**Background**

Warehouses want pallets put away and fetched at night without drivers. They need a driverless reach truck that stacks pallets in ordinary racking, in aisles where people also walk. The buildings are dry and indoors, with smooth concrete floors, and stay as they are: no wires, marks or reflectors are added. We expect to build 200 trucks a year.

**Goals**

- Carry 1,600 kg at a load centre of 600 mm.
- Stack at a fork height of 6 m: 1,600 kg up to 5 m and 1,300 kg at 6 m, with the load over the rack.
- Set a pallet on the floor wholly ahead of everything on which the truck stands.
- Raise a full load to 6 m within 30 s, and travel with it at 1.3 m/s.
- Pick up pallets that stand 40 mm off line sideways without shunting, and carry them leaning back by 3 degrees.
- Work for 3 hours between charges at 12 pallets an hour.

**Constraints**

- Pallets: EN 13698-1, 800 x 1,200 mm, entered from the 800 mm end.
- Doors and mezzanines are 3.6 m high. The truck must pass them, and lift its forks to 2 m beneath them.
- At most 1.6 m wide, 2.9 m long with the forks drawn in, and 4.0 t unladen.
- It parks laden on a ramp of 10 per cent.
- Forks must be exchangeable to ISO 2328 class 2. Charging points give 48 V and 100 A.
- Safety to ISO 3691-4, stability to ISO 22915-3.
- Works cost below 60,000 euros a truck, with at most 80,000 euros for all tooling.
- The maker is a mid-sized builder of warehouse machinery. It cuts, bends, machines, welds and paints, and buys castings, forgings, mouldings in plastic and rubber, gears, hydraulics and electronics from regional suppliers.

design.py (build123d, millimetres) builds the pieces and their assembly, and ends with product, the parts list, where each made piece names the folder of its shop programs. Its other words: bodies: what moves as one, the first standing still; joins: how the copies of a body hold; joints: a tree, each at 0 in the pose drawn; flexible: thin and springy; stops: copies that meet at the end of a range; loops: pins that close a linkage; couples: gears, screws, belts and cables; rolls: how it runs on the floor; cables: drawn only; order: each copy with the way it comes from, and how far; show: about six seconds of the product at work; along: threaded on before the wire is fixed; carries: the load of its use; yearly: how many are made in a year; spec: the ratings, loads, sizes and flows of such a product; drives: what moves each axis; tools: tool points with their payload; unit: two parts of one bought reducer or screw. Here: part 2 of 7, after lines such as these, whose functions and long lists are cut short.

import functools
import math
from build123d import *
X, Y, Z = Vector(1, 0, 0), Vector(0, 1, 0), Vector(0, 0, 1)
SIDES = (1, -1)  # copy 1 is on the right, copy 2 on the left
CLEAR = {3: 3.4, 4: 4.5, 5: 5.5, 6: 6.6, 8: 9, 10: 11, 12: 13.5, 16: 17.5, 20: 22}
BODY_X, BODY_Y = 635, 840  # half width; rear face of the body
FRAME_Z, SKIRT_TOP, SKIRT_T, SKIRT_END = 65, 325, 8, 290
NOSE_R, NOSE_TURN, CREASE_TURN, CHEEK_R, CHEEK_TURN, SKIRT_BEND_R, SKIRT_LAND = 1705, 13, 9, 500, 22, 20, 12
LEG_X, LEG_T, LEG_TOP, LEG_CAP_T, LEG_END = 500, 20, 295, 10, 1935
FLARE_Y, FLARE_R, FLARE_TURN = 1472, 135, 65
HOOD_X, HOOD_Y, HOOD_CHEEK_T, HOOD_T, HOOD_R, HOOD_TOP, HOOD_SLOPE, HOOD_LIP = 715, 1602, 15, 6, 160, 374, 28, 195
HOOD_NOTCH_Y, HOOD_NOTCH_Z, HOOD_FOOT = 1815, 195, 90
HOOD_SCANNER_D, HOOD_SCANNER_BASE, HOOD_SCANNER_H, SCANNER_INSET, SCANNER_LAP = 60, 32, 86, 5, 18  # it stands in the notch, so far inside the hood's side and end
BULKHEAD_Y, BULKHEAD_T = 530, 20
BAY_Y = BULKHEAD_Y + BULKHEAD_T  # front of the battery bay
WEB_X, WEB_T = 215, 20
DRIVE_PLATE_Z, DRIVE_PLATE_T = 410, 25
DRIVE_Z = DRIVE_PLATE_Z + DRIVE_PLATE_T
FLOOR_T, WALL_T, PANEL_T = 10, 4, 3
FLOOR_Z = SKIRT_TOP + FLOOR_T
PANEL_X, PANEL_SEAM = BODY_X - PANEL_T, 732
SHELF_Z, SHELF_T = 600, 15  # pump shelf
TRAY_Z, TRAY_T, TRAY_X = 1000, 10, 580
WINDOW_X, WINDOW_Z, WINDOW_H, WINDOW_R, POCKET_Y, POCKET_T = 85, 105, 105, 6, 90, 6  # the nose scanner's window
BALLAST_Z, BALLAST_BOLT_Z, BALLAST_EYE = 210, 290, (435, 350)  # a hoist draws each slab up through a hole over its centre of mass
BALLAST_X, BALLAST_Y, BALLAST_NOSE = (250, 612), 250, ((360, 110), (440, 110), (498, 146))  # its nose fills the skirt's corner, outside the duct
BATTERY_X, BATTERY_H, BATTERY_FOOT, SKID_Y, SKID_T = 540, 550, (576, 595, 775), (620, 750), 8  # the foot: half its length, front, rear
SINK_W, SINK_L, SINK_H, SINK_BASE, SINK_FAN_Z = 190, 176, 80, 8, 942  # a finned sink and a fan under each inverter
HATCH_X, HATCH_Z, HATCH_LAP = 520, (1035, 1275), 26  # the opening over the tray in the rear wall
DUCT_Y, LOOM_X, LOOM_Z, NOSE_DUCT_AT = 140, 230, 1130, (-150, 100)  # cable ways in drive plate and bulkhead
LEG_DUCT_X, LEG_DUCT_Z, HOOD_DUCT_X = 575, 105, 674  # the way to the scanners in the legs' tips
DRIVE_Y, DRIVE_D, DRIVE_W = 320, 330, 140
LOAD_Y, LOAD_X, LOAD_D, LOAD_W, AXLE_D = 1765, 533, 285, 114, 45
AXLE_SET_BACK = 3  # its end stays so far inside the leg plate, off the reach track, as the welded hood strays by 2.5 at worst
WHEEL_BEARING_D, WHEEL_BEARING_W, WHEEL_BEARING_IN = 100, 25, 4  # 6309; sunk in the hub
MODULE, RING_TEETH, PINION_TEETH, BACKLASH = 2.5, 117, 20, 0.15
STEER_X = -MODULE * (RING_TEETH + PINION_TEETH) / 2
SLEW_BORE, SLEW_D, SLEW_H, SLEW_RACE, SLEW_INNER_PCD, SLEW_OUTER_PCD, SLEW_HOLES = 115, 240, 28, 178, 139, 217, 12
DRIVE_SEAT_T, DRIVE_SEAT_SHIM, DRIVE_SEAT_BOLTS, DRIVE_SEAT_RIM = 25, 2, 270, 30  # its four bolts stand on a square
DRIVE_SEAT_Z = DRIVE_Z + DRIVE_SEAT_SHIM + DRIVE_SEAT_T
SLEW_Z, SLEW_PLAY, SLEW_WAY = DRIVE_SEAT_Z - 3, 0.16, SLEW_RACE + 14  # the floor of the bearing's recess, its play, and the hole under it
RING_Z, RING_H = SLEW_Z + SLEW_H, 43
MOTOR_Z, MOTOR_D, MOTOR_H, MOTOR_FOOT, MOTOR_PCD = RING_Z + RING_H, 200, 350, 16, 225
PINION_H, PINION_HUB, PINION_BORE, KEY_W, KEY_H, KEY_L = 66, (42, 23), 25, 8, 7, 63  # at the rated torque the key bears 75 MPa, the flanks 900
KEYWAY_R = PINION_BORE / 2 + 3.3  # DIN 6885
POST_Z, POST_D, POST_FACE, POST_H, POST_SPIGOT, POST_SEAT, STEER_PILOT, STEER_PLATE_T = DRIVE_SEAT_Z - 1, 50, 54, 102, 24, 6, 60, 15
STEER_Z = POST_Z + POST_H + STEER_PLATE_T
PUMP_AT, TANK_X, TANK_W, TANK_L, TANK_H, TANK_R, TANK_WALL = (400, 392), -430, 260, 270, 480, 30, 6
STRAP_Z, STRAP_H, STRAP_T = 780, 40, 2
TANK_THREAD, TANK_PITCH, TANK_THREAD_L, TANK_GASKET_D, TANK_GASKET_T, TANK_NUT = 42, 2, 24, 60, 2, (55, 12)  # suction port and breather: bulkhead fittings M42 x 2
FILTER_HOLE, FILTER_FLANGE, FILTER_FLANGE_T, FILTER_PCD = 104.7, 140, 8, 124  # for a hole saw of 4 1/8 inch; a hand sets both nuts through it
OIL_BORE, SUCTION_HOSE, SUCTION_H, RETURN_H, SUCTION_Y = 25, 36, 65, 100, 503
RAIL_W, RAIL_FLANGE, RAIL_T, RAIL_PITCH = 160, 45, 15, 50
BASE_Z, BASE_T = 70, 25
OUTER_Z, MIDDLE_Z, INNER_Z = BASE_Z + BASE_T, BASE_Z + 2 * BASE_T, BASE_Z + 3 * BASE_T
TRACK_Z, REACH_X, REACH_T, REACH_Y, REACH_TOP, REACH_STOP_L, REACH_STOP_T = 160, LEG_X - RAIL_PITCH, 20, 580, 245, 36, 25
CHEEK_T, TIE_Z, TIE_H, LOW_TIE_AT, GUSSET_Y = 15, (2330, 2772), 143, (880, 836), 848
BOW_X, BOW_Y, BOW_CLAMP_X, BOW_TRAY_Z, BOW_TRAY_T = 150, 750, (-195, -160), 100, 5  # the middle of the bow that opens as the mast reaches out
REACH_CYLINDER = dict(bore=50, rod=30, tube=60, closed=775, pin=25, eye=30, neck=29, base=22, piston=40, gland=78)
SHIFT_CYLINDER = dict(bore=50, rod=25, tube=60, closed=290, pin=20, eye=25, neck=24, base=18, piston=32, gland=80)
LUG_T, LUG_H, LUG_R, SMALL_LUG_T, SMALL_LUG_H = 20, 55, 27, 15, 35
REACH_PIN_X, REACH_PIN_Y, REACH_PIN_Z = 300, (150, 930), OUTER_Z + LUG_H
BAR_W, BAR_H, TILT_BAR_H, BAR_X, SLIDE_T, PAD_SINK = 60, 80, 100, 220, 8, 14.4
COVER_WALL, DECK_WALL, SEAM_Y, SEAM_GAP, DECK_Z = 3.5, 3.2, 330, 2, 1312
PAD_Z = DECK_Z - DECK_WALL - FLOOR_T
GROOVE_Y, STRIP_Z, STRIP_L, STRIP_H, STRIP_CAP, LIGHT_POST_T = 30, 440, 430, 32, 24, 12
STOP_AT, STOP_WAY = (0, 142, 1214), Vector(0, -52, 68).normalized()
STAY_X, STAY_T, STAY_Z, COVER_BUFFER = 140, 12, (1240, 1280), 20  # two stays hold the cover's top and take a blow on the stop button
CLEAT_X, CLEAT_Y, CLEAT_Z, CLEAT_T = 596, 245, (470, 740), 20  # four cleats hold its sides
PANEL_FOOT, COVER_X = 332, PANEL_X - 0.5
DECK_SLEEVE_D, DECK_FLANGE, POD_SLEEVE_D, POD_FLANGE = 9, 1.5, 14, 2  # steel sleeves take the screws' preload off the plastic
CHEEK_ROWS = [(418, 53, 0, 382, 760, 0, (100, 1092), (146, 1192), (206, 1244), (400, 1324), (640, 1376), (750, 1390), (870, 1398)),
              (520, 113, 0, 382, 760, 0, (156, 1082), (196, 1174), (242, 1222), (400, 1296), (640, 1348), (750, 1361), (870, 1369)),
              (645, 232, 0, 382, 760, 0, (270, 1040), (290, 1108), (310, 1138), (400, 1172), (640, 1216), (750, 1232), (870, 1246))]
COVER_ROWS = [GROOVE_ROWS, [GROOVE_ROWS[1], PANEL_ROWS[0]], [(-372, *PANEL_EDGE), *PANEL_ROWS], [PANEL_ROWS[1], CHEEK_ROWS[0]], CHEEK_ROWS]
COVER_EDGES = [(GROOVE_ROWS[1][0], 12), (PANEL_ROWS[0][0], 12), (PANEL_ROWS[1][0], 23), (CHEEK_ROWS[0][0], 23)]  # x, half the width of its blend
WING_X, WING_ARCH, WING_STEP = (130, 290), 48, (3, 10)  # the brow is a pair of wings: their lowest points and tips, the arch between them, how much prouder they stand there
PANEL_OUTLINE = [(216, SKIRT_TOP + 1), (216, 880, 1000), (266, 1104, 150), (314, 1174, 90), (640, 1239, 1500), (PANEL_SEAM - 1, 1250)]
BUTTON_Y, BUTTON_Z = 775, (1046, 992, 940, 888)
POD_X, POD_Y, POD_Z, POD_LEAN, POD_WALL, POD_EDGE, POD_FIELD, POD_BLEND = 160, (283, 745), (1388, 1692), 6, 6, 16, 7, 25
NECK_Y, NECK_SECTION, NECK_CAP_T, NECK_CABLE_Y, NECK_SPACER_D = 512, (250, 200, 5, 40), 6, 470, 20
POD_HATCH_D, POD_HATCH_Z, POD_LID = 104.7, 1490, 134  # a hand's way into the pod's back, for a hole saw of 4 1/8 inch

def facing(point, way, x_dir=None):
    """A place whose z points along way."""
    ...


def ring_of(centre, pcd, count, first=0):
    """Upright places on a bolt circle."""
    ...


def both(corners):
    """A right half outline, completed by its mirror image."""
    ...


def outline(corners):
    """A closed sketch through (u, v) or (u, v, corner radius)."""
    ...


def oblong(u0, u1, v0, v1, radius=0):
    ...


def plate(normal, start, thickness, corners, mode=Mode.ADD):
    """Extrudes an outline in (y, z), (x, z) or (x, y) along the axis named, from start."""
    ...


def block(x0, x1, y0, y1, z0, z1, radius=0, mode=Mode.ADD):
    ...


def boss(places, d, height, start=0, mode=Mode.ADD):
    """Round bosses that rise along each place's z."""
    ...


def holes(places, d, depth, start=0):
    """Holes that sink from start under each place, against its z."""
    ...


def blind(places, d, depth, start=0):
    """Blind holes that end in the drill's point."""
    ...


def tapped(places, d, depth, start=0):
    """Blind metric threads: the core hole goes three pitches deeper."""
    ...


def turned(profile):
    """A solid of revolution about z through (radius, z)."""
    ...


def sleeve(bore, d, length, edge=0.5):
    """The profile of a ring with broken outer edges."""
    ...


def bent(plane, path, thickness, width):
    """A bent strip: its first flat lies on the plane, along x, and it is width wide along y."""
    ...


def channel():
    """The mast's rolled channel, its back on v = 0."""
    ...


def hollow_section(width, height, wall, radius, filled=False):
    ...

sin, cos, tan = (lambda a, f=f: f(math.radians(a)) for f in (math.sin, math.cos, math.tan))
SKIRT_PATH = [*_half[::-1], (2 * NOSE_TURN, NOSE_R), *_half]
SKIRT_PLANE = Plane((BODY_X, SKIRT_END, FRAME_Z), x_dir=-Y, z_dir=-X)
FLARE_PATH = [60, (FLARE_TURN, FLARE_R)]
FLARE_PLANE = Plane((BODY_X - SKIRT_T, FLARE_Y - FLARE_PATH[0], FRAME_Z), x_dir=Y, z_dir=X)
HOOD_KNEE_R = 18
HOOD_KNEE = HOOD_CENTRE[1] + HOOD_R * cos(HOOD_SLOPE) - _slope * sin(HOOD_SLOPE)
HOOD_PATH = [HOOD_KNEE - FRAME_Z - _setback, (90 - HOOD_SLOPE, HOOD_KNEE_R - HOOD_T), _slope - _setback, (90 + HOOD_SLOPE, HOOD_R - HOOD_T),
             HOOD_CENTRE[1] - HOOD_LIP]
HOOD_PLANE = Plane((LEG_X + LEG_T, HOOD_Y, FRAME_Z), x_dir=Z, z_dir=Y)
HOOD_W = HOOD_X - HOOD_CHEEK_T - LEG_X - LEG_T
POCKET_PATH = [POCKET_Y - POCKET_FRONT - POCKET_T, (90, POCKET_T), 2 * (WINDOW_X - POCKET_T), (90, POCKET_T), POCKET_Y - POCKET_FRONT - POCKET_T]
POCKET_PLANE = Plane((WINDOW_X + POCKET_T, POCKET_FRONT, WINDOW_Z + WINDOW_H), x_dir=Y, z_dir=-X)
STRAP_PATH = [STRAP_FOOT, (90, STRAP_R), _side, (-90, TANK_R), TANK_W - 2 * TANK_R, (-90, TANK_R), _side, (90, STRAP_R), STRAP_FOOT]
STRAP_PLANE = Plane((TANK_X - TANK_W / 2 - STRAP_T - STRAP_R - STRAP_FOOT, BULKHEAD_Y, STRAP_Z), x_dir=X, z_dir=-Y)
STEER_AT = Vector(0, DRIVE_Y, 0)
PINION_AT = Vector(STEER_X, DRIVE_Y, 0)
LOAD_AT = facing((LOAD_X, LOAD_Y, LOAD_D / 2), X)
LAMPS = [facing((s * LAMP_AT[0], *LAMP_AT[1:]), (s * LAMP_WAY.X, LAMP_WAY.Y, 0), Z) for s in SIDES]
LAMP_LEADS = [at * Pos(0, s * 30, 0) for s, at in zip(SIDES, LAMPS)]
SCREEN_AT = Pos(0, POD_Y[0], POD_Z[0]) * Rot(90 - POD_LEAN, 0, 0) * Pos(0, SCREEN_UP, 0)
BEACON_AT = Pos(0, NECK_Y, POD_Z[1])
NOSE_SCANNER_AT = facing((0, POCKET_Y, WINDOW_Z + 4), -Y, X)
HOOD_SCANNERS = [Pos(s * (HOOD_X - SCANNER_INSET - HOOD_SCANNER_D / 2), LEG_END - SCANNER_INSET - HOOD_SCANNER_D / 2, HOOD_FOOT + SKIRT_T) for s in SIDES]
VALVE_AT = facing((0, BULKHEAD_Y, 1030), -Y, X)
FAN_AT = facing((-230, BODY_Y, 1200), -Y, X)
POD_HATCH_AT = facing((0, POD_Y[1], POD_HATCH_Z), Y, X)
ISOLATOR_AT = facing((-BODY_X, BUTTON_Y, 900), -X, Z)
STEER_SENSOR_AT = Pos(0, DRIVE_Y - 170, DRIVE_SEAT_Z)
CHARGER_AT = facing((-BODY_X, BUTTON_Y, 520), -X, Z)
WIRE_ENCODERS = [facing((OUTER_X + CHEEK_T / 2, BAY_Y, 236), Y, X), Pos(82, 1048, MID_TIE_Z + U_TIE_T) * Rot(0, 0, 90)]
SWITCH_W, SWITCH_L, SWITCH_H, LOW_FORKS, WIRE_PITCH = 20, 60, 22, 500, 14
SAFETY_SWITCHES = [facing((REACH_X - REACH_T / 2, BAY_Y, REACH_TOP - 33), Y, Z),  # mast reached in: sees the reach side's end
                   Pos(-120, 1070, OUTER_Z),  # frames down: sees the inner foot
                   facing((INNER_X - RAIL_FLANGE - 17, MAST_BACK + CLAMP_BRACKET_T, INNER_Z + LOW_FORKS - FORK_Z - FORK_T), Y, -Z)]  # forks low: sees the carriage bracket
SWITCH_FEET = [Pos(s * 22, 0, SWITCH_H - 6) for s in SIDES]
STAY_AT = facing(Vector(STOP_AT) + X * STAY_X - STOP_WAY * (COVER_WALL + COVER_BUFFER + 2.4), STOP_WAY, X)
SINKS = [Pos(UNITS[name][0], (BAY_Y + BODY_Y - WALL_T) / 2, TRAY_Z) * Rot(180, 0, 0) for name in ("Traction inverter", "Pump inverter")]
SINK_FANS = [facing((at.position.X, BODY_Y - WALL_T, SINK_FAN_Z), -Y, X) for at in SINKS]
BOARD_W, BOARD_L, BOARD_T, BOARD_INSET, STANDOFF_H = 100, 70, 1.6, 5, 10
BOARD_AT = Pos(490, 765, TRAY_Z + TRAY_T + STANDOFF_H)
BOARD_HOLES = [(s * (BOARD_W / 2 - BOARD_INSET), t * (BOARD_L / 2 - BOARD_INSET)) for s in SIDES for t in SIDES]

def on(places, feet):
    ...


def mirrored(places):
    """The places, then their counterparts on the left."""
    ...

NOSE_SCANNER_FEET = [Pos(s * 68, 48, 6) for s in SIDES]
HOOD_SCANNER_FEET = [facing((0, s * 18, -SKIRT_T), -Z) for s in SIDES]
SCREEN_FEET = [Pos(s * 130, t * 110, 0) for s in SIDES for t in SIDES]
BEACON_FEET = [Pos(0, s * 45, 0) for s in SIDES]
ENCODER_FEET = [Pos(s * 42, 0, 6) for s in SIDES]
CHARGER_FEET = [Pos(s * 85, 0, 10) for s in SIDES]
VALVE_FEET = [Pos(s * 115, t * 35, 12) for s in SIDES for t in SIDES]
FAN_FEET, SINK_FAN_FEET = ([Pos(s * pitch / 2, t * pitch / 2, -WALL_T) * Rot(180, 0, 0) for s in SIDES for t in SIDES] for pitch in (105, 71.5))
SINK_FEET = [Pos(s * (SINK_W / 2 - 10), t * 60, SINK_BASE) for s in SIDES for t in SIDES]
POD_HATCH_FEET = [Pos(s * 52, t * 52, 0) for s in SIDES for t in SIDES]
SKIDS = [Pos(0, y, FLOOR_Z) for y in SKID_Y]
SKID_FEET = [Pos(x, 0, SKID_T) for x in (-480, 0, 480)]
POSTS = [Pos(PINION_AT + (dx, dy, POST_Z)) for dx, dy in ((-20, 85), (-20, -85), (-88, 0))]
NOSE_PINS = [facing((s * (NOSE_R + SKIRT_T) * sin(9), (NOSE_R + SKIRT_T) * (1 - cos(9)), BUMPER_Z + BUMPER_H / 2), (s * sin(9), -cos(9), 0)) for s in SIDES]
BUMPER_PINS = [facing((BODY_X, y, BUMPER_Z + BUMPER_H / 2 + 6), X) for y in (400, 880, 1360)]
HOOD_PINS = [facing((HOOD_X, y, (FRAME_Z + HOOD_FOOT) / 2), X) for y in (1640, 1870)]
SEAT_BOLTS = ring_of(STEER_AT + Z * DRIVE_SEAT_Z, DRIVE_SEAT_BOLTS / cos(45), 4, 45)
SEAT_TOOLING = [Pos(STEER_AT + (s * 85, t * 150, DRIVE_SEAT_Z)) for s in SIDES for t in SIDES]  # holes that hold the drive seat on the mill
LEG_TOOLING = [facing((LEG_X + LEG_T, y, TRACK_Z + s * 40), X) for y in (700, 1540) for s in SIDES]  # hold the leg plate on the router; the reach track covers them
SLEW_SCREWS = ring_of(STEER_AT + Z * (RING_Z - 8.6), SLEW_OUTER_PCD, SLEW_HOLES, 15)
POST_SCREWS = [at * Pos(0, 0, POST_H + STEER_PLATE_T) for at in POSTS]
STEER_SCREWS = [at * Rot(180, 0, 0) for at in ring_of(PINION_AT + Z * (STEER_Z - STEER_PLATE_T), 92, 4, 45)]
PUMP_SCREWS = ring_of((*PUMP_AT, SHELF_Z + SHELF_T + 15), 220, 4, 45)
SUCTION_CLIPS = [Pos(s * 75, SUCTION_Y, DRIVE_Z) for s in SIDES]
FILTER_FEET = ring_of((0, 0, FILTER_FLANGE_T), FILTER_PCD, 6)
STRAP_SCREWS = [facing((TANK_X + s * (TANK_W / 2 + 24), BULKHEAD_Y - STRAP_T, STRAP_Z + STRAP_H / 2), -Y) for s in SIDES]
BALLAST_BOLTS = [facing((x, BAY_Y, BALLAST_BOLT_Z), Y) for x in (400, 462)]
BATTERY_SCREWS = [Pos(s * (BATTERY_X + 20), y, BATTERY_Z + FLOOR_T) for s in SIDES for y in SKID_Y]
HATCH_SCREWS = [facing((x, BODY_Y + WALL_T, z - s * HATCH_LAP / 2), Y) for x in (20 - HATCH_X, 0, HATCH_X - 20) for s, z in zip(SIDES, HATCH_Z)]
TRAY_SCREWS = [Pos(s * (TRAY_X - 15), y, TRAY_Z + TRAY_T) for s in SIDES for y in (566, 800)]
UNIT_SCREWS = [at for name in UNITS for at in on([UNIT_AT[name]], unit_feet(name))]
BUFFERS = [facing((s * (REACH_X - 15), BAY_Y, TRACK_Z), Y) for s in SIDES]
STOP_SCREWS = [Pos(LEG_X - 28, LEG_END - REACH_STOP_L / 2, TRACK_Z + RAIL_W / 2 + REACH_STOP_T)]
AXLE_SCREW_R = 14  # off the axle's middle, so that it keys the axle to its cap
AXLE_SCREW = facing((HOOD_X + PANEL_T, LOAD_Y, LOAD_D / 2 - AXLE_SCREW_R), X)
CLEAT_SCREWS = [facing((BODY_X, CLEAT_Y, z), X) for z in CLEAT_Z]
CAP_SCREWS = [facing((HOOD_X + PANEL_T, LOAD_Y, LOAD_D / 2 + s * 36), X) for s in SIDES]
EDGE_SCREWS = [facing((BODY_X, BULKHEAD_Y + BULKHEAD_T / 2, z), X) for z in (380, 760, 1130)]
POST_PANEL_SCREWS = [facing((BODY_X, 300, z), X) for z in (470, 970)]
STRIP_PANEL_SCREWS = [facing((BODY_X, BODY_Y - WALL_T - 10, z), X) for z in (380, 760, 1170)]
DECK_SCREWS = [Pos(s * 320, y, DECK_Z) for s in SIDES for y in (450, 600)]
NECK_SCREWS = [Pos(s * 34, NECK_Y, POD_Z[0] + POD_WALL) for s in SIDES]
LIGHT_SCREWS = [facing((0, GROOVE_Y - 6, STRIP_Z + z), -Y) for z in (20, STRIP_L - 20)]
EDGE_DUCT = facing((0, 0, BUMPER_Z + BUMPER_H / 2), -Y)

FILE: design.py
# ======== Chassis: one weldment

def make_skirt():
    with BuildPart() as skirt:
        bent(SKIRT_PLANE, SKIRT_PATH, SKIRT_T, SKIRT_TOP - FRAME_Z)
        plate("y", -5, 25, oblong(-WINDOW_X, WINDOW_X, WINDOW_Z, WINDOW_Z + WINDOW_H, WINDOW_R), Mode.SUBTRACT)
        holes(NOSE_PINS, 6, SKIRT_T + 2, -1)
        holes([EDGE_DUCT], 8, SKIRT_T + 2, -1)
    return skirt.part


def make_scanner_pocket():
    with BuildPart() as pocket:
        bent(POCKET_PLANE, POCKET_PATH, POCKET_T, WINDOW_H)
        holes(on([NOSE_SCANNER_AT], NOSE_SCANNER_FEET), 5, POCKET_T, 6)
    return pocket.part


def make_bulkhead():
    with BuildPart() as bulkhead:
        inner = BODY_X - SKIRT_T
        plate("y", BULKHEAD_Y, BULKHEAD_T, both([(inner, FRAME_Z), (inner, SKIRT_TOP + 1), (PANEL_X, SKIRT_TOP + 1), (PANEL_X, 1170), (350, PAD_Z)]))
        holes([facing((s * REACH_PIN_X, BAY_Y, REACH_PIN_Z + 10), Y) for s in SIDES], 120, BULKHEAD_T)  # reach cylinder; hoses and loom
        holes([facing((s * LOOM_X, BAY_Y, LOOM_Z), Y) for s in SIDES], 160, BULKHEAD_T)  # cables and cooling air
        holes([facing((s * LEG_DUCT_X, BAY_Y, LEG_DUCT_Z), Y) for s in SIDES], 25, BULKHEAD_T)
        plate("y", BULKHEAD_Y, BULKHEAD_T, oblong(-410, -140, 930, 975, 20), Mode.SUBTRACT)  # the sinks' air goes on to the motors
        holes(mirrored(BALLAST_BOLTS), CLEAR[20], BULKHEAD_T)
        holes(BUFFERS, 8, BULKHEAD_T)
        holes(STRAP_SCREWS, 8, BULKHEAD_T, STRAP_T)
        holes(on([VALVE_AT], VALVE_FEET), 8, BULKHEAD_T, 12)
        holes(on(WIRE_ENCODERS[:1], ENCODER_FEET), 6, BULKHEAD_T, 6)
        holes(on(SAFETY_SWITCHES[:1], SWITCH_FEET), 6, BULKHEAD_T, SWITCH_H - 6)
        tapped(mirrored(EDGE_SCREWS), 6, 14, PANEL_T)
    return bulkhead.part


def make_drive_web():
    with BuildPart() as web:
        nose = NOSE_R + SKIRT_T - math.sqrt(NOSE_R ** 2 - (WEB_X + WEB_T) ** 2)
        plate("x", WEB_X, WEB_T, [(nose, FRAME_Z), (BULKHEAD_Y, FRAME_Z), (BULKHEAD_Y, DRIVE_PLATE_Z), (80, DRIVE_PLATE_Z), (nose, SKIRT_TOP - 10)])
    return web.part


def make_drive_plate():
    with BuildPart() as floor:
        nose = GROOVE_Y + COVER_WALL + COVER_BUFFER + LIGHT_POST_T
        plate("z", DRIVE_PLATE_Z, DRIVE_PLATE_T, both([(370, nose), (456, 96), (560, 172), (625, 240), (625, BULKHEAD_Y)]))
        holes([Pos(STEER_AT + Z * DRIVE_Z)], SLEW_WAY, DRIVE_PLATE_T)
        holes([Pos(s * REACH_PIN_X, DUCT_Y, DRIVE_Z) for s in SIDES], 100, DRIVE_PLATE_T)  # hoses and loom
        holes([Pos(*NOSE_DUCT_AT, DRIVE_Z), *mirrored([Pos(*BALLAST_EYE, DRIVE_Z)])], 30, DRIVE_PLATE_T)
        holes(SEAT_BOLTS, 20, DRIVE_PLATE_T, DRIVE_SEAT_Z - DRIVE_Z)
        holes(SUCTION_CLIPS, 8, DRIVE_PLATE_T)
    return floor.part


def make_leg_side():
    with BuildPart() as side:
        end, top = FLARE_Y - FLARE_PATH[0], LEG_TOP - LEG_CAP_T
        plate("x", BODY_X - SKIRT_T, SKIRT_T, [(SKIRT_END, FRAME_Z), (end, FRAME_Z), (end, top), (BODY_Y, top), (BODY_Y, SKIRT_TOP), (SKIRT_END, SKIRT_TOP)])
        holes(BUMPER_PINS, 6, SKIRT_T)
    return side.part


def make_leg_flare():
    with BuildPart() as flare:
        bent(FLARE_PLANE, FLARE_PATH, SKIRT_T, LEG_TOP - LEG_CAP_T - FRAME_Z)
    return flare.part


def hood_outline():
    """From the hood's lip, over its crown, to the knee."""
    crown = (LEG_END, HOOD_KNEE + (LEG_END - HOOD_Y) * tan(HOOD_SLOPE), HOOD_R)
    return [(LEG_END, HOOD_LIP), crown, (HOOD_Y, HOOD_KNEE, HOOD_KNEE_R)]


def make_leg_plate():
    with BuildPart() as leg:
        top = LEG_TOP - LEG_CAP_T
        plate("x", LEG_X, LEG_T, [(BAY_Y, FRAME_Z), (LEG_END - 30, FRAME_Z), (LEG_END, FRAME_Z + 30), *hood_outline()[1:],
                                  (HOOD_Y, top), (BODY_Y, top), (BODY_Y, SKIRT_TOP), (BAY_Y, SKIRT_TOP)])
        holes([LOAD_AT], AXLE_D + 0.3, LEG_T, LOAD_X - LEG_X - LEG_T)
        holes(LEG_TOOLING, CLEAR[6], LEG_T)
    return leg.part


def make_leg_cap():
    with BuildPart() as cap:
        corner = FLARE_Y + FLARE_R * tan(FLARE_TURN / 2)
        plate("z", LEG_TOP - LEG_CAP_T, LEG_CAP_T, [(LEG_X, BODY_Y), (BODY_X, BODY_Y), (BODY_X, corner, FLARE_R),
                                                    (HOOD_X, corner + (HOOD_X - BODY_X) / tan(FLARE_TURN)), (HOOD_X, HOOD_Y), (LEG_X, HOOD_Y)])
    return cap.part


def make_leg_sole():
    with BuildPart() as sole:
        block(LEG_X + LEG_T, BODY_X - SKIRT_T, BAY_Y, HOOD_Y, FRAME_Z, FRAME_Z + LEG_CAP_T)
    return sole.part


def make_hood():
    with BuildPart() as hood:
        bent(HOOD_PLANE, HOOD_PATH, HOOD_T, HOOD_W)
        holes([facing((x, HOOD_Y, LEG_DUCT_Z), -Y) for x in (HOOD_DUCT_X, 2 * HOOD_PLANE.origin.X + HOOD_W - HOOD_DUCT_X)], 12, HOOD_T)
    return hood.part


def make_hood_cheek():  # its toe reaches under the scanner's shelf, and backs the safety edge
    with BuildPart() as cheek:
        toe = LEG_END - HOOD_SCANNER_D / 2 - SCANNER_INSET
        plate("x", HOOD_X - HOOD_CHEEK_T, HOOD_CHEEK_T,
              [(HOOD_Y, FRAME_Z), (toe, FRAME_Z), (toe, HOOD_FOOT), (HOOD_NOTCH_Y, HOOD_FOOT), (HOOD_NOTCH_Y, HOOD_NOTCH_Z), (LEG_END, HOOD_NOTCH_Z),
               *hood_outline()[1:]])
        holes([facing((HOOD_X, LOAD_Y, LOAD_D / 2), X)], AXLE_D + 0.3, HOOD_CHEEK_T)
        holes(CAP_SCREWS, 6, HOOD_CHEEK_T, PANEL_T)
        holes(HOOD_PINS, 6, HOOD_CHEEK_T)
    return cheek.part


def make_scanner_bracket():  # it stands in the cheek's shadow, and takes nothing from the scanner's view
    with BuildPart() as bracket:
        plate("x", HOOD_X - HOOD_CHEEK_T - SKIRT_T, SKIRT_T, oblong(HOOD_NOTCH_Y - SCANNER_LAP, HOOD_NOTCH_Y + 35, HOOD_FOOT + SKIRT_T, HOOD_NOTCH_Z + 30))
    return bracket.part


def make_scanner_shelf():  # its rim is flush with the hood, and guards the scanner from below
    with BuildPart() as shelf:
        cheek, inner, back = HOOD_X - HOOD_CHEEK_T, LOAD_X + LOAD_W + 8, HOOD_NOTCH_Y - SCANNER_LAP
        plate("z", HOOD_FOOT, SKIRT_T, [(cheek, back), (cheek, HOOD_NOTCH_Y), (HOOD_X, HOOD_NOTCH_Y), (HOOD_X, LEG_END, HOOD_SCANNER_D / 2 + SCANNER_INSET),
                                        (inner, LEG_END, 20), (inner, HOOD_NOTCH_Y + 30, 20), (cheek - 20, back, 5)])
        holes(on(HOOD_SCANNERS[:1], HOOD_SCANNER_FEET), CLEAR[5], SKIRT_T)
    return shelf.part


def make_reach_track():
    with BuildPart() as track:
        extrude(Plane((LEG_X, BAY_Y, TRACK_Z), x_dir=-Z, z_dir=Y) * channel(), LEG_END - BAY_Y, dir=Y)
        holes(STOP_SCREWS, 12, RAIL_T, REACH_STOP_T)
        holes([STOP_SCREWS[0] * Pos(0, 0, RAIL_T - RAIL_W)], 12, RAIL_T, REACH_STOP_T)  # for the copy that lies the other way up
    return track.part


def make_cylinder_shelf():
    with BuildPart() as shelf:
        block(WEB_X + WEB_T, REACH_PIN_X + 45, REACH_PIN_Y[0] - 90, REACH_PIN_Y[0] + 90, BASE_Z, OUTER_Z)
    return shelf.part


def lug(half, height, thickness, pin):
    """Stands on z = 0, its pin along x."""
    with BuildPart() as part:
        with BuildSketch(Plane.YZ.offset(-thickness / 2)):
            Rectangle(2 * half, height, align=(Align.CENTER, Align.MIN))
            with Locations((0, height)):
                Circle(half)
                Circle(pin / 2 + 0.15, mode=Mode.SUBTRACT)
        extrude(amount=thickness)
    return part.part


def make_cylinder_lug():
    return lug(LUG_R, LUG_H, LUG_T, REACH_CYLINDER["pin"])


def make_shift_lug():
    return lug(22, SMALL_LUG_H, SMALL_LUG_T, SHIFT_CYLINDER["pin"])


def make_battery_floor():
    with BuildPart() as floor:
        block(1 - PANEL_X, PANEL_X - 1, BAY_Y, BODY_Y, SKIRT_TOP, FLOOR_Z)
        holes(BATTERY_SCREWS, 10, FLOOR_T, FLOOR_T + SKID_T)
        holes(on(SKIDS, SKID_FEET), 6, FLOOR_T, SKID_T)
    return floor.part


def make_battery_stop():  # its horns lead the battery's foot over the screw holes
    with BuildPart() as stop:
        end, front, rear = BATTERY_FOOT
        horn = [(end + 25, 26, 6), (end - 34, 26, 4), (end - 34, 9), (end - 10, 0.4), (end, 0.4)]
        plate("z", FLOOR_Z, CHEEK_T, [*((x, front - out, *r) for x, out, *r in horn), *((x, rear + out, *r) for x, out, *r in horn[::-1])])
    return stop.part


def make_hose_tray():  # the bow of hoses slides on it, and the mast's base runs in under it
    with BuildPart() as tray:
        plate("z", BOW_TRAY_Z, BOW_TRAY_T, [(-250, BAY_Y), (255, BAY_Y), (255, 890, 30), (150, 1030, 30), (-110, 1030, 30), (-110, 800, 30), (-250, 720, 30)])
    return tray.part


def vent(x, y, z, length, pitch):
    """Five slots, too narrow for a finger."""
    for k in range(-2, 3):
        plate("y", y, WALL_T, oblong(x - length / 2, x + length / 2, z + k * pitch - 4.5, z + k * pitch + 4.5, 4), Mode.SUBTRACT)


def make_rear_wall():
    with BuildPart() as wall:
        plate("y", BODY_Y - WALL_T, WALL_T, both([(PANEL_X, FLOOR_Z), (PANEL_X, 1252), (572, 1324, 150), (492, 1374, 150), (372, 1386, 300), (120, 1408, 600)]))
        plate("y", BODY_Y - WALL_T, WALL_T, oblong(-HATCH_X, HATCH_X, *HATCH_Z, 15), Mode.SUBTRACT)
        for at in SINK_FANS:
            vent(*at.position, 60, 14)
        holes(on(SINK_FANS, SINK_FAN_FEET), CLEAR[4], WALL_T)
        holes(HATCH_SCREWS, 6, WALL_T, WALL_T)
    return wall.part


def make_service_panel():  # with the mast reached out, it opens onto fuses, contactors and controllers
    with BuildPart() as panel:
        plate("y", BODY_Y, WALL_T, oblong(-HATCH_X - HATCH_LAP, HATCH_X + HATCH_LAP, HATCH_Z[0] - HATCH_LAP, HATCH_Z[1] + HATCH_LAP, 15))
        for s in SIDES:  # fan on the left, air inlet on the right
            vent(s * FAN_AT.position.X, BODY_Y, FAN_AT.position.Z, 88, 19)
        holes(on([FAN_AT], FAN_FEET), CLEAR[4], WALL_T)
        holes(HATCH_SCREWS, CLEAR[6], WALL_T)
    return panel.part


def make_front_post():
    with BuildPart() as post:
        block(PANEL_X - 30, PANEL_X, 290, 310, DRIVE_Z, 1000)
        holes(POST_PANEL_SCREWS, 6, 30, PANEL_T)
    return post.part


def make_rear_post():
    with BuildPart() as post:
        block(PANEL_X - 30, PANEL_X, BODY_Y - WALL_T - 20, BODY_Y - WALL_T, FLOOR_Z, 1200)
        holes(STRIP_PANEL_SCREWS, 6, 30, PANEL_T)
    return post.part


def make_tray_ledge():
    with BuildPart() as ledge:
        block(-TRAY_X - 4, TRAY_X + 4, BAY_Y, BAY_Y + 52, TRAY_Z - 15, TRAY_Z)
        holes(TRAY_SCREWS[::2], 8, 15, TRAY_T)
    return ledge.part


def make_deck_pad():
    with BuildPart() as pad:
        block(-350, 350, 410, 630, PAD_Z, PAD_Z + FLOOR_T, 10)
        holes(DECK_SCREWS, 6, FLOOR_T, DECK_WALL)
        holes(NECK_SCREWS, 10, FLOOR_T, POD_Z[0] + POD_WALL - PAD_Z - FLOOR_T)
        holes([Pos(0, NECK_CABLE_Y, PAD_Z + FLOOR_T)], 50, FLOOR_T)
    return pad.part


LIGHT_POST_Y = GROOVE_Y + COVER_WALL + COVER_BUFFER
POST_BUFFERS = [facing((0, LIGHT_POST_Y, STRIP_Z + z), -Y) for z in (100, STRIP_L - 70)]


def make_light_post():  # two buffers on it back the cover behind the light strip
    with BuildPart() as post:
        block(-15, 15, LIGHT_POST_Y, LIGHT_POST_Y + LIGHT_POST_T, DRIVE_PLATE_Z, STRIP_Z + STRIP_L - 50)
        holes(POST_BUFFERS, 6, LIGHT_POST_T)
        holes([facing((0, LIGHT_POST_Y, STRIP_Z + 60), -Y)], 14, LIGHT_POST_T)  # the strip's plug passes here
    return post.part


def make_cover_stay():
    with BuildPart() as stay:
        tip = [(STAY_AT * Pos(0, v, w)).position for v, w in ((14, 0), (-14, 0), (-14, -30))]
        horn = [(STAY_SCREW * Pos(0, v, w - COVER_SLEEVE_L)).position for v, w in ((50, -48), (10, 0), (-10, 0), (-40, -42))]
        plate("x", STAY_X - STAY_T / 2, STAY_T, [*((p.Y, p.Z) for p in (*horn, *tip)), *((BULKHEAD_Y, z) for z in STAY_Z)])
        tapped([STAY_AT], 6, 20)
        tapped([STAY_SCREW], 6, 14, COVER_SLEEVE_L)
    return stay.part


def make_pump_shelf():
    with BuildPart() as shelf:
        block(PUMP_AT[0] - 135, PUMP_AT[0] + 135, PUMP_AT[1] - 135, BULKHEAD_Y, SHELF_Z, SHELF_Z + SHELF_T)
        holes([Pos(*PUMP_AT, SHELF_Z + SHELF_T)], 150, SHELF_T)
        holes(PUMP_SCREWS, 10, SHELF_T, 15)
    return shelf.part


def make_shelf_gusset():
    with BuildPart() as gusset:
        plate("x", PUMP_AT[0] + 115, FLOOR_T, [(BULKHEAD_Y, SHELF_Z), (280, SHELF_Z), (280, SHELF_Z - 20), (BULKHEAD_Y - 20, 470), (BULKHEAD_Y, 470)])
    return gusset.part


def make_tank_stop():  # the tank slides in under it
    with BuildPart() as stop:
        block(TANK_X - 85, TANK_X - 55, BULKHEAD_Y - 80, BULKHEAD_Y, DRIVE_Z + TANK_H, DRIVE_Z + TANK_H + SKIRT_T)
    return stop.part


# ======== Bolted to the chassis

def make_ballast():  # tapped for lying either way up
    with BuildPart() as slab:
        (inner, outer), height = BALLAST_X, DRIVE_PLATE_Z - BALLAST_Z
        corners = [(outer, BALLAST_Y + 5), (outer, BULKHEAD_Y), (inner, BULKHEAD_Y), (inner, BALLAST_Y), (BALLAST_NOSE[0][0], BALLAST_Y), *BALLAST_NOSE]
        plate("z", BALLAST_Z, height, [(*corner, 15) for corner in corners])
        tapped(on([Pos(), Pos(0, 0, height - 2 * (BALLAST_BOLT_Z - BALLAST_Z))], BALLAST_BOLTS), 20, 38, BULKHEAD_T)
        tapped([Pos(*BALLAST_EYE, DRIVE_PLATE_Z), facing((*BALLAST_EYE, BALLAST_Z), -Z)], 16, 30)
    return slab.part


def make_drive_seat():  # never welded: the seats of slewing bearing and steering posts are milled in one set-up, and shims under its bolts keep it flat
    with BuildPart() as seat:
        half, tip, front = DRIVE_SEAT_BOLTS / 2 + DRIVE_SEAT_RIM, POSTS[2].position.X - 33, STEER_SENSOR_AT.position.Y - DRIVE_Y - 25
        corners = [(half, -half), (half, half), (-half, half), (tip, 40), (tip, -40), (-half, -half), (-60, front), (60, front)]
        plate("z", DRIVE_SEAT_Z - DRIVE_SEAT_T, DRIVE_SEAT_T, [(x, DRIVE_Y + y, 25) for x, y in corners])
        holes([Pos(STEER_AT + Z * DRIVE_SEAT_Z)], SLEW_WAY, DRIVE_SEAT_T)
        holes([Pos(STEER_AT + Z * DRIVE_SEAT_Z)], SLEW_D + SLEW_PLAY, DRIVE_SEAT_Z - SLEW_Z)
        holes([Pos(PINION_AT + Z * DRIVE_SEAT_Z)], 44, DRIVE_SEAT_T)
        holes(SEAT_BOLTS, CLEAR[20], DRIVE_SEAT_T)
        holes(SEAT_TOOLING, CLEAR[6], DRIVE_SEAT_T)
        holes(SLEW_SCREWS, 8, DRIVE_SEAT_T, SLEW_H - 8.6)
        boss(POSTS, POST_FACE, DRIVE_SEAT_Z - POST_Z, mode=Mode.SUBTRACT)
        holes(POSTS, POST_SPIGOT, POST_SEAT)
        holes(POSTS, 16, DRIVE_SEAT_T)
        holes(on([STEER_SENSOR_AT], ENCODER_FEET), 6, DRIVE_SEAT_T, 6)
    return seat.part


def make_reach_stop():  # keeps the mast in its tracks while the cylinder is unpinned; no wider than the track, so a pallet passes it
    with BuildPart() as stop:
        top = TRACK_Z + RAIL_W / 2
        block(LEG_X - RAIL_FLANGE, LEG_X, LEG_END - REACH_STOP_L, LEG_END, top, top + REACH_STOP_T)
        holes(STOP_SCREWS, CLEAR[12], REACH_STOP_T)
    return stop.part


def make_battery_skid():  # the battery slides in on two of them
    with BuildPart() as skid:
        block(10 - PANEL_X, BATTERY_FOOT[0] - 1, -20, 20, 0, SKID_T)
        holes([Pos(at.position.X, 0, SKID_T) for at in BATTERY_SCREWS[::2]], CLEAR[10], SKID_T)
        with Locations(*SKID_FEET):
            CounterSinkHole(CLEAR[6] / 2, PAD_SINK / 2, counter_sink_angle=90)
    return skid.part


AXLE_L = HOOD_X - LEG_X - AXLE_SET_BACK
AXLE = [(0, 0), *sleeve(0, AXLE_D, AXLE_L, 1)[1:]]

INNER_SPACER = sleeve(AXLE_D + 1, 56, LOAD_X + WHEEL_BEARING_IN - LEG_X - LEG_T - 0.3)
OUTER_SPACER = sleeve(AXLE_D + 1, 56, HOOD_X - HOOD_CHEEK_T - LOAD_X - LOAD_W + WHEEL_BEARING_IN - 0.3)
POST_END = [(CLEAR[16] / 2, 1 - POST_SEAT), (POST_SPIGOT / 2 - 0.51, 1 - POST_SEAT), (POST_SPIGOT / 2 - 0.01, 1.5 - POST_SEAT), (POST_SPIGOT / 2 - 0.01, 0), (POST_D / 2, 0)]
STEERING_POST = [*POST_END, *((r, POST_H - z) for r, z in POST_END[::-1])]
END_WASHER = sleeve(CLEAR[8], 36, 4)


def make_load_axle():
    with BuildPart() as axle:
        add(turned(AXLE))
        tapped([Pos(0, 0, AXLE_L)], 12, 22)  # for a slide hammer
        tapped([Pos(AXLE_SCREW_R, 0, AXLE_L)], 8, 16)
    return axle.part


def make_inner_spacer():
    return turned(INNER_SPACER)


def make_outer_spacer():
    return turned(OUTER_SPACER)


def make_axle_cap():
    with BuildPart() as cap:
        plate("x", HOOD_X, PANEL_T, oblong(LOAD_Y - 28, LOAD_Y + 28, LOAD_D / 2 - 47, LOAD_D / 2 + 47, 20))
        holes(CAP_SCREWS, CLEAR[6], PANEL_T)
        holes([AXLE_SCREW], CLEAR[8], PANEL_T)
    return cap.part


def gear_outline(teeth):
    """Involute spur teeth of 20 degrees; a tooth stands on +x."""
    pitch = MODULE * teeth / 2
    base, root, tip = pitch * cos(20), pitch - 1.25 * MODULE, pitch + MODULE
    involute = lambda r: math.sqrt(max((r / base) ** 2 - 1, 0)) - math.acos(min(base / r, 1))
    half = lambda r: math.degrees((math.pi * MODULE / 2 - BACKLASH) / (2 * pitch) + involute(pitch) - involute(r))
    edges, low = [], max(base, root)
    for k in range(teeth):
        at = lambda r, side, turn=k: X.rotate(Axis.Z, 360 * turn / teeth + side * half(r)) * r
        for side in SIDES:
            edges.append(Edge.make_three_point_arc(at(low, side), at((2 * low + tip) / 3, side), at(tip, side)))
            if low > root:
                edges.append(Edge.make_line(at(root, side), at(low, side)))
        edges += [Edge.make_line(at(tip, -1), at(tip, 1)), Edge.make_line(at(root, 1), at(root, -1, k + 1))]
    return Face(Wire(edges))


RING_R = MODULE * (RING_TEETH / 2 + 1)
RING_BLANK = [(40, -5), (SLEW_BORE / 2 - 0.55, -5), (SLEW_BORE / 2 - 0.05, -4.5), (SLEW_BORE / 2 - 0.05, 0), (82, 0), (82, 3), (RING_R, 3), (RING_R, RING_H),
              (40.5, RING_H), (40, RING_H - 0.5)]
PINION_R = MODULE * (PINION_TEETH / 2 + 1)
PINION_BLANK = [(PINION_BORE / 2, 0), (PINION_HUB[0] / 2, 0), (PINION_HUB[0] / 2, PINION_HUB[1]), (PINION_R, PINION_HUB[1]), (PINION_R, PINION_H),
                (PINION_BORE / 2, PINION_H)]


def make_ring_gear():
    with BuildPart() as gear:
        add(turned(RING_BLANK))
        extrude(Pos(0, 0, -5) * gear_outline(RING_TEETH), RING_H + 5, dir=Z, mode=Mode.INTERSECT)
        holes(ring_of((0, 0, RING_H), SLEW_INNER_PCD, SLEW_HOLES), CLEAR[8], RING_H)
        tapped(ring_of((0, 0, RING_H), MOTOR_PCD, 4, 45), 10, 24)
    return gear.part


def make_steering_pinion():
    with BuildPart() as pinion:
        add(turned(PINION_BLANK))
        extrude(gear_outline(PINION_TEETH), PINION_H, dir=Z, mode=Mode.INTERSECT)
        block(0, KEYWAY_R, -KEY_W / 2, KEY_W / 2, 0, PINION_H, mode=Mode.SUBTRACT)
    return pinion.part


def make_end_washer():  # on the steering shaft and on the mast pulley's axle
    return turned(END_WASHER)


def make_steering_post():  # its spigots set the gears' centre distance and take the tooth force
    return turned(STEERING_POST)


def make_steering_plate():
    with BuildPart() as bracket:
        corners = [(52, -62, 10), (52, 62, 10), (-16, 126, 26), (-121, 0, 26), (-16, -126, 26)]
        plate("z", STEER_Z - STEER_PLATE_T, STEER_PLATE_T, [(STEER_X + u, DRIVE_Y + v, r) for u, v, r in corners])
        holes([Pos(PINION_AT + Z * STEER_Z)], STEER_PILOT, STEER_PLATE_T)
        holes(STEER_SCREWS, CLEAR[8], STEER_PLATE_T)
        holes(POST_SCREWS, CLEAR[16], STEER_PLATE_T)
        holes(POST_SCREWS, POST_SPIGOT, POST_SEAT, STEER_PLATE_T - POST_SEAT)
    return bracket.part


TANK_RETURN = Pos(-28, -32, TANK_H)
TANK_PORTS = [facing((TANK_W / 2, 70, SUCTION_H), X), Pos(55, 70, TANK_H)]  # suction, breather
TANK_INSERTS = on([TANK_RETURN * Pos(0, 0, -FILTER_FLANGE_T)], FILTER_FEET)


def tank_body(wall=0):
    with BuildPart() as body:
        block(wall - TANK_W / 2, TANK_W / 2 - wall, wall - TANK_L / 2, TANK_L / 2 - wall, wall, TANK_H - wall)
        fillet(body.edges(), TANK_R - wall)
    return body.part


def make_oil_tank():
    with BuildPart() as tank:
        add(tank_body())
        add(tank_body(TANK_WALL), mode=Mode.SUBTRACT)
        holes(TANK_PORTS, TANK_THREAD + 1, TANK_WALL)
        holes([TANK_RETURN], FILTER_HOLE, TANK_WALL)
        holes(TANK_INSERTS, 6, TANK_WALL)  # for M5 inserts
    return tank.part


def make_tank_strap():
    with BuildPart() as strap:
        bent(STRAP_PLANE, STRAP_PATH, STRAP_T, STRAP_H)
        holes(STRAP_SCREWS, CLEAR[8], STRAP_T)
    return strap.part


def make_tray():  # the inverters' heat goes through it to the sinks
    with BuildPart() as tray:
        block(-TRAY_X, TRAY_X, BAY_Y + 2, BODY_Y - WALL_T - 22, TRAY_Z, TRAY_Z + TRAY_T, 5)
        holes(TRAY_SCREWS, CLEAR[8], TRAY_T)
        holes(UNIT_SCREWS, 6, TRAY_T, 6)
        holes(on(SINKS, SINK_FEET), 6, TRAY_T, SINK_BASE)
        holes([BOARD_AT * Pos(*p) for p in BOARD_HOLES], 3, TRAY_T, STANDOFF_H)
    return tray.part


def make_lamp_board():  # shares out the 24 V and switches beacon and lamps
    with BuildPart() as board:
        block(-BOARD_W / 2, BOARD_W / 2, -BOARD_L / 2, BOARD_L / 2, 0, BOARD_T)
        holes([Pos(*p, BOARD_T) for p in BOARD_HOLES], 3.2, BOARD_T)
    return board.part


# ======== Skin

def row_points(x, y, sunk, foot, rise, brow, below, *upper):
    """A row's points, from behind the skirt over the brow to the rear."""
    brow_points = [(below[0] - 4, below[1] - 12), (below[0] + 8 - brow, below[1] + 30)]
    return [Vector(x, *p) for p in [(y, 300), (y, PANEL_FOOT), (y + sunk / 2, (PANEL_FOOT + foot) / 2), (y + sunk, foot), (y + sunk, rise), *brow_points, *upper]]


def through(rows, x):
    """The section at x on the line through two rows, or the parabola through three."""
    shares = [math.prod((x - other[0]) / (row[0] - other[0]) for other in rows if other is not row) for row in rows]
    return [sum((p * share for p, share in zip(points, shares)), Vector()) for points in zip(*(row_points(*row) for row in rows))]


def eased(x, start, end):
    """Rises smoothly from 0 to 1."""
    share = min(max((x - start) / (end - start), 0), 1)
    return share ** 2 * (3 - 2 * share)


@functools.cache
def cover_section(x):
    """The skin's points at x, and its tangents there. Floor, wall, panel, step and cheek follow each other, with a blend at each edge."""
    stretch = sum(x > edge for edge, _ in COVER_EDGES)
    points = through(COVER_ROWS[stretch], x)
    for (edge, blend), before, after in zip(COVER_EDGES, COVER_ROWS, COVER_ROWS[1:]):
        if abs(x - edge) < blend:
            kinks = [(a - b - c + d) / 2 for a, b, c, d in zip(*(through(rows, edge + s) for rows in (after, before) for s in SIDES))]
            points = [p + kink * (blend - abs(x - edge)) ** 2 / (4 * blend) for p, kink in zip(points, kinks)]
    chord = lambda k: (points[k + 1] - points[k]).normalized()
    brow = Vector(0, 0.31, 1).normalized()
    (root, _, rim, _), (low, tip) = (edge - blend for edge, blend in COVER_EDGES), WING_X
    arched = brow * WING_ARCH * (1 - eased(x, root, low))
    proud = WING_STEP[0] + (WING_STEP[1] - WING_STEP[0]) * eased(x, low, tip) - WING_STEP[1] * eased(x, tip, rim)
    points[5:7] = points[5] + arched, points[6] + arched - Y * proud
    return points, [Z, Z, chord(1) * 2 * chord(1).Z - Z, Z, Z, brow, brow, chord(7), chord(7), chord(9), chord(9), (chord(10) + chord(11)).normalized(),
                    (chord(11) + Y).normalized()]


def cover_wire(x, wall):
    """The closed section at x, set in by the wall square to the skin."""
    points, ways = (list(column) for column in cover_section(x))
    for k in range(len(points) * (wall > 0)):
        start = x
        for _ in range(3):
            (at, way), (beside, _) = ([column[k] for column in cover_section(round(start + step, 2))] for step in (0, 0.01))
            inward = way.cross(beside - at).normalized()
            start = x - wall * inward.X
        points[k], ways[k] = Vector(x, at.Y + wall * inward.Y, at.Z + wall * inward.Z), way
    corner = Vector(x, points[-1].Y, points[0].Z)
    edges = [Edge.make_spline(points[k:k + 2], ways[k:k + 2]) for k in range(len(points) - 1)]
    return Wire([*edges, Edge.make_line(points[-1], corner), Edge.make_line(corner, points[0])])


@functools.cache
def skin(wall=0):
    """The white body as one solid: groove of the light strip, sunk middle panel, raised cheeks and shoulders. With a wall: the room inside."""
    seams = sorted({edge + s * blend for edge, blend in COVER_EDGES for s in SIDES} | {*WING_X, CHEEK_ROWS[-1][0]})
    strips = [Solid.make_loft([cover_wire(a + (b - a) * k / 3, wall) for k in range(4)]) for a, b in zip(seams, seams[1:])]
    with BuildPart() as body:
        extrude(Face(cover_wire(seams[0], wall)), 2 * seams[0], dir=-X)
        add([*strips, *(strip.mirror(Plane.YZ) for strip in strips)])
    return body.part


def on_crown(x, share):
    """A place on the cover's top, so far along its curve from the stop button to the deck."""
    curve = Edge.make_spline(*(column[8:10] for column in cover_section(x)))
    return facing(curve.position_at(share), X.cross(curve.tangent_at(share)), X)


def behind_cheek(x):
    """The y of the cover's inner face, where it is upright."""
    here, beside = (cover_section(x + step)[0][3].Y for step in (0, 1))
    return here + COVER_WALL * math.hypot(1, beside - here)


COVER_SLEEVE_L = COVER_WALL + 0.5
STAY_SCREW = on_crown(STAY_X, 0.58) * Pos(0, 0, (COVER_SLEEVE_L - COVER_WALL) / 2)


def make_front_cover():  # comes off with its lamps and its stop button, after six screws and their plugs
    with BuildPart() as cover:
        add(skin())
        block(-COVER_X, COVER_X, -10, SEAM_Y, SKIRT_TOP + 1, 1500, mode=Mode.INTERSECT)
        add(skin(COVER_WALL), mode=Mode.SUBTRACT)
        holes([facing(STOP_AT, STOP_WAY)], 22.3, 10, -2)
        holes(mirrored([STAY_SCREW]), DECK_SLEEVE_D, 10, -2)
        holes(LAMPS, CLEAR[5], 10, -2)
        holes(LAMP_LEADS, 8, 12, -3)
        holes(LIGHT_SCREWS, CLEAR[5], 10, 4)
        holes([facing((0, GROOVE_Y, STRIP_Z + 60), -Y)], 8, 10, -2)
    return cover.part


def make_cover_cleat():
    with BuildPart() as cleat:
        plate("z", -CLEAT_T / 2, CLEAT_T, [*((x, behind_cheek(x)) for x in (CLEAT_X, PANEL_X)), (PANEL_X, CLEAT_Y + 15), (CLEAT_X, CLEAT_Y + 15, 8)])
        blind([facing((PANEL_X, CLEAT_Y, 0), X)], 6, 8)  # for an M5 insert
    return cleat.part


def make_deck():
    with BuildPart() as deck:
        add(skin())
        block(-COVER_X, COVER_X, SEAM_Y + SEAM_GAP, BODY_Y, 1100, 1500, mode=Mode.INTERSECT)
        add(skin(DECK_WALL), mode=Mode.SUBTRACT)
        holes(DECK_SCREWS, DECK_SLEEVE_D, 10, -2)
        holes(NECK_SCREWS, NECK_SPACER_D + 2, 10, POD_Z[0] + POD_WALL - DECK_Z - 2)
        holes([Pos(0, NECK_CABLE_Y, DECK_Z)], 25, 10, -2)
    return deck.part


def make_side_panel():
    with BuildPart() as panel:
        plate("x", PANEL_X, PANEL_T, [*PANEL_OUTLINE, (PANEL_SEAM - 1, SKIRT_TOP + 1)])
        holes([*EDGE_SCREWS, *POST_PANEL_SCREWS], CLEAR[6], PANEL_T)
        holes(CLEAT_SCREWS, CLEAR[5], PANEL_T)
    return panel.part


def control_strip(buttons):
    with BuildPart() as strip:
        plate("x", PANEL_X, PANEL_T, [(PANEL_SEAM + 1, SKIRT_TOP + 1), (BODY_Y, SKIRT_TOP + 1), (BODY_Y, 1264, 6), (PANEL_SEAM + 1, PANEL_OUTLINE[-1][1])])
        holes(STRIP_PANEL_SCREWS, CLEAR[6], PANEL_T)
        holes([facing((BODY_X, BUTTON_Y, z), X) for z in buttons], 22.3, PANEL_T)
    return strip.part


def make_control_strip():
    return control_strip(BUTTON_Z)


def make_charging_strip():
    with BuildPart() as strip:
        add(Pos(-BODY_X - PANEL_X, 0, 0) * control_strip(BUTTON_Z[:1]))
        holes(on([CHARGER_AT], CHARGER_FEET), CLEAR[5], PANEL_T, 10)
        holes([CHARGER_AT], 44, PANEL_T)
        holes([ISOLATOR_AT], 22.3, PANEL_T)
    return strip.part


def pod_body(wall=0):
    with BuildPart() as body:
        lean = (POD_Z[1] - POD_Z[0]) * tan(POD_LEAN)
        with BuildSketch(Plane.YZ):
            add(outline([(POD_Y[0], POD_Z[0], 20), (POD_Y[1], POD_Z[0], 30), (POD_Y[1], POD_Z[1], 130), (POD_Y[0] + lean, POD_Z[1], 20)]))
            if wall:
                offset(amount=-wall)
        extrude(amount=POD_X - wall, both=True)
        fillet([e for face in body.faces().filter_by(Axis.X) for e in face.edges()], POD_EDGE - wall)
        for s in SIDES:  # the sunk field in each side: a slope of 25 degrees, blended at both edges
            floor, rim = (outline(oblong(462 - k, 642 + k, 1460 - k, 1614 + k, 22 + k)) for k in (wall * tan(12.5), wall * tan(12.5) + (POD_FIELD + 1) / tan(25)))
            loft([Plane.YZ.offset(s * (POD_X - wall - POD_FIELD)) * floor, Plane.YZ.offset(s * (POD_X - wall + 1)) * rim], mode=Mode.SUBTRACT)
        fillet([e for face in body.faces().filter_by(Axis.X) for wire in face.inner_wires() for e in wire.edges()], POD_BLEND - wall)
        fillet([e for face in body.faces().filter_by(Axis.X) if not face.inner_wires() for e in face.edges()], POD_BLEND + wall)
    return body.part


POD_INSERTS = [*on([SCREEN_AT], SCREEN_FEET), *on([BEACON_AT], BEACON_FEET), *on([POD_HATCH_AT], POD_HATCH_FEET)]


def make_pod():
    with BuildPart() as pod:
        add(pod_body())
        add(pod_body(POD_WALL), mode=Mode.SUBTRACT)
        holes([POD_HATCH_AT], POD_HATCH_D, POD_WALL)
        holes(POD_INSERTS, 6, POD_WALL)  # for M5 inserts
        holes([SCREEN_AT], 25, POD_WALL)
        holes([BEACON_AT], 10, POD_WALL)
        holes([at * Pos(0, 0, POD_Z[1] - POD_Z[0] - POD_WALL) for at in NECK_SCREWS], 22, POD_WALL)  # the driver reaches the neck's screws under the beacon
        holes(NECK_SCREWS, POD_SLEEVE_D, POD_WALL)
        holes([Pos(0, NECK_CABLE_Y, POD_Z[0] + POD_WALL)], 25, POD_WALL)
    return pod.part


def make_pod_lid():
    with BuildPart() as lid:
        with BuildSketch():
            RectangleRounded(POD_LID, POD_LID, 15)
        extrude(amount=WALL_T)
        holes(POD_HATCH_FEET, CLEAR[5], WALL_T, -WALL_T)
    return lid.part


def flanged_sleeve(screw_d, d, wall, flange_d, flange):
    """z = 0 is under the flange."""
    return [(CLEAR[screw_d] / 2, -wall), (d / 2 - 0.4, -wall), (d / 2 - 0.1, 0.6 - wall), (d / 2 - 0.1, 0), (flange_d / 2, 0), (flange_d / 2, flange - 0.4),
            (flange_d / 2 - 0.4, flange), (CLEAR[screw_d] / 2, flange)]


DECK_SLEEVE, POD_SLEEVE = flanged_sleeve(6, DECK_SLEEVE_D, DECK_WALL, 16, DECK_FLANGE), flanged_sleeve(10, POD_SLEEVE_D, POD_WALL, 21, POD_FLANGE)
COVER_SLEEVE = flanged_sleeve(6, DECK_SLEEVE_D, COVER_SLEEVE_L, 16, DECK_FLANGE)


def make_cover_sleeve():
    return turned(COVER_SLEEVE)


def make_deck_sleeve():
    return turned(DECK_SLEEVE)


def make_pod_sleeve():
    return turned(POD_SLEEVE)


def make_neck():
    with BuildPart() as neck:
        extrude(Pos(0, NECK_Y, DECK_Z) * hollow_section(*NECK_SECTION), POD_Z[0] - NECK_CAP_T - DECK_Z)
    return neck.part


NECK_SPACER_H = POD_Z[0] - NECK_CAP_T - PAD_Z - FLOOR_T
NECK_SPACER = sleeve(CLEAR[10], NECK_SPACER_D, NECK_SPACER_H)


def make_neck_spacer():  # stands through the deck on its pad, so that the neck's screws clamp steel
    return turned(NECK_SPACER)


def make_neck_cap():
    with BuildPart() as cap:
        extrude(Pos(0, NECK_Y, POD_Z[0] - NECK_CAP_T) * hollow_section(*NECK_SECTION, filled=True), NECK_CAP_T)
        holes(NECK_SCREWS, CLEAR[10], NECK_CAP_T, POD_WALL)
        holes([Pos(0, NECK_CABLE_Y, POD_Z[0])], 50, NECK_CAP_T)
    return cap.part
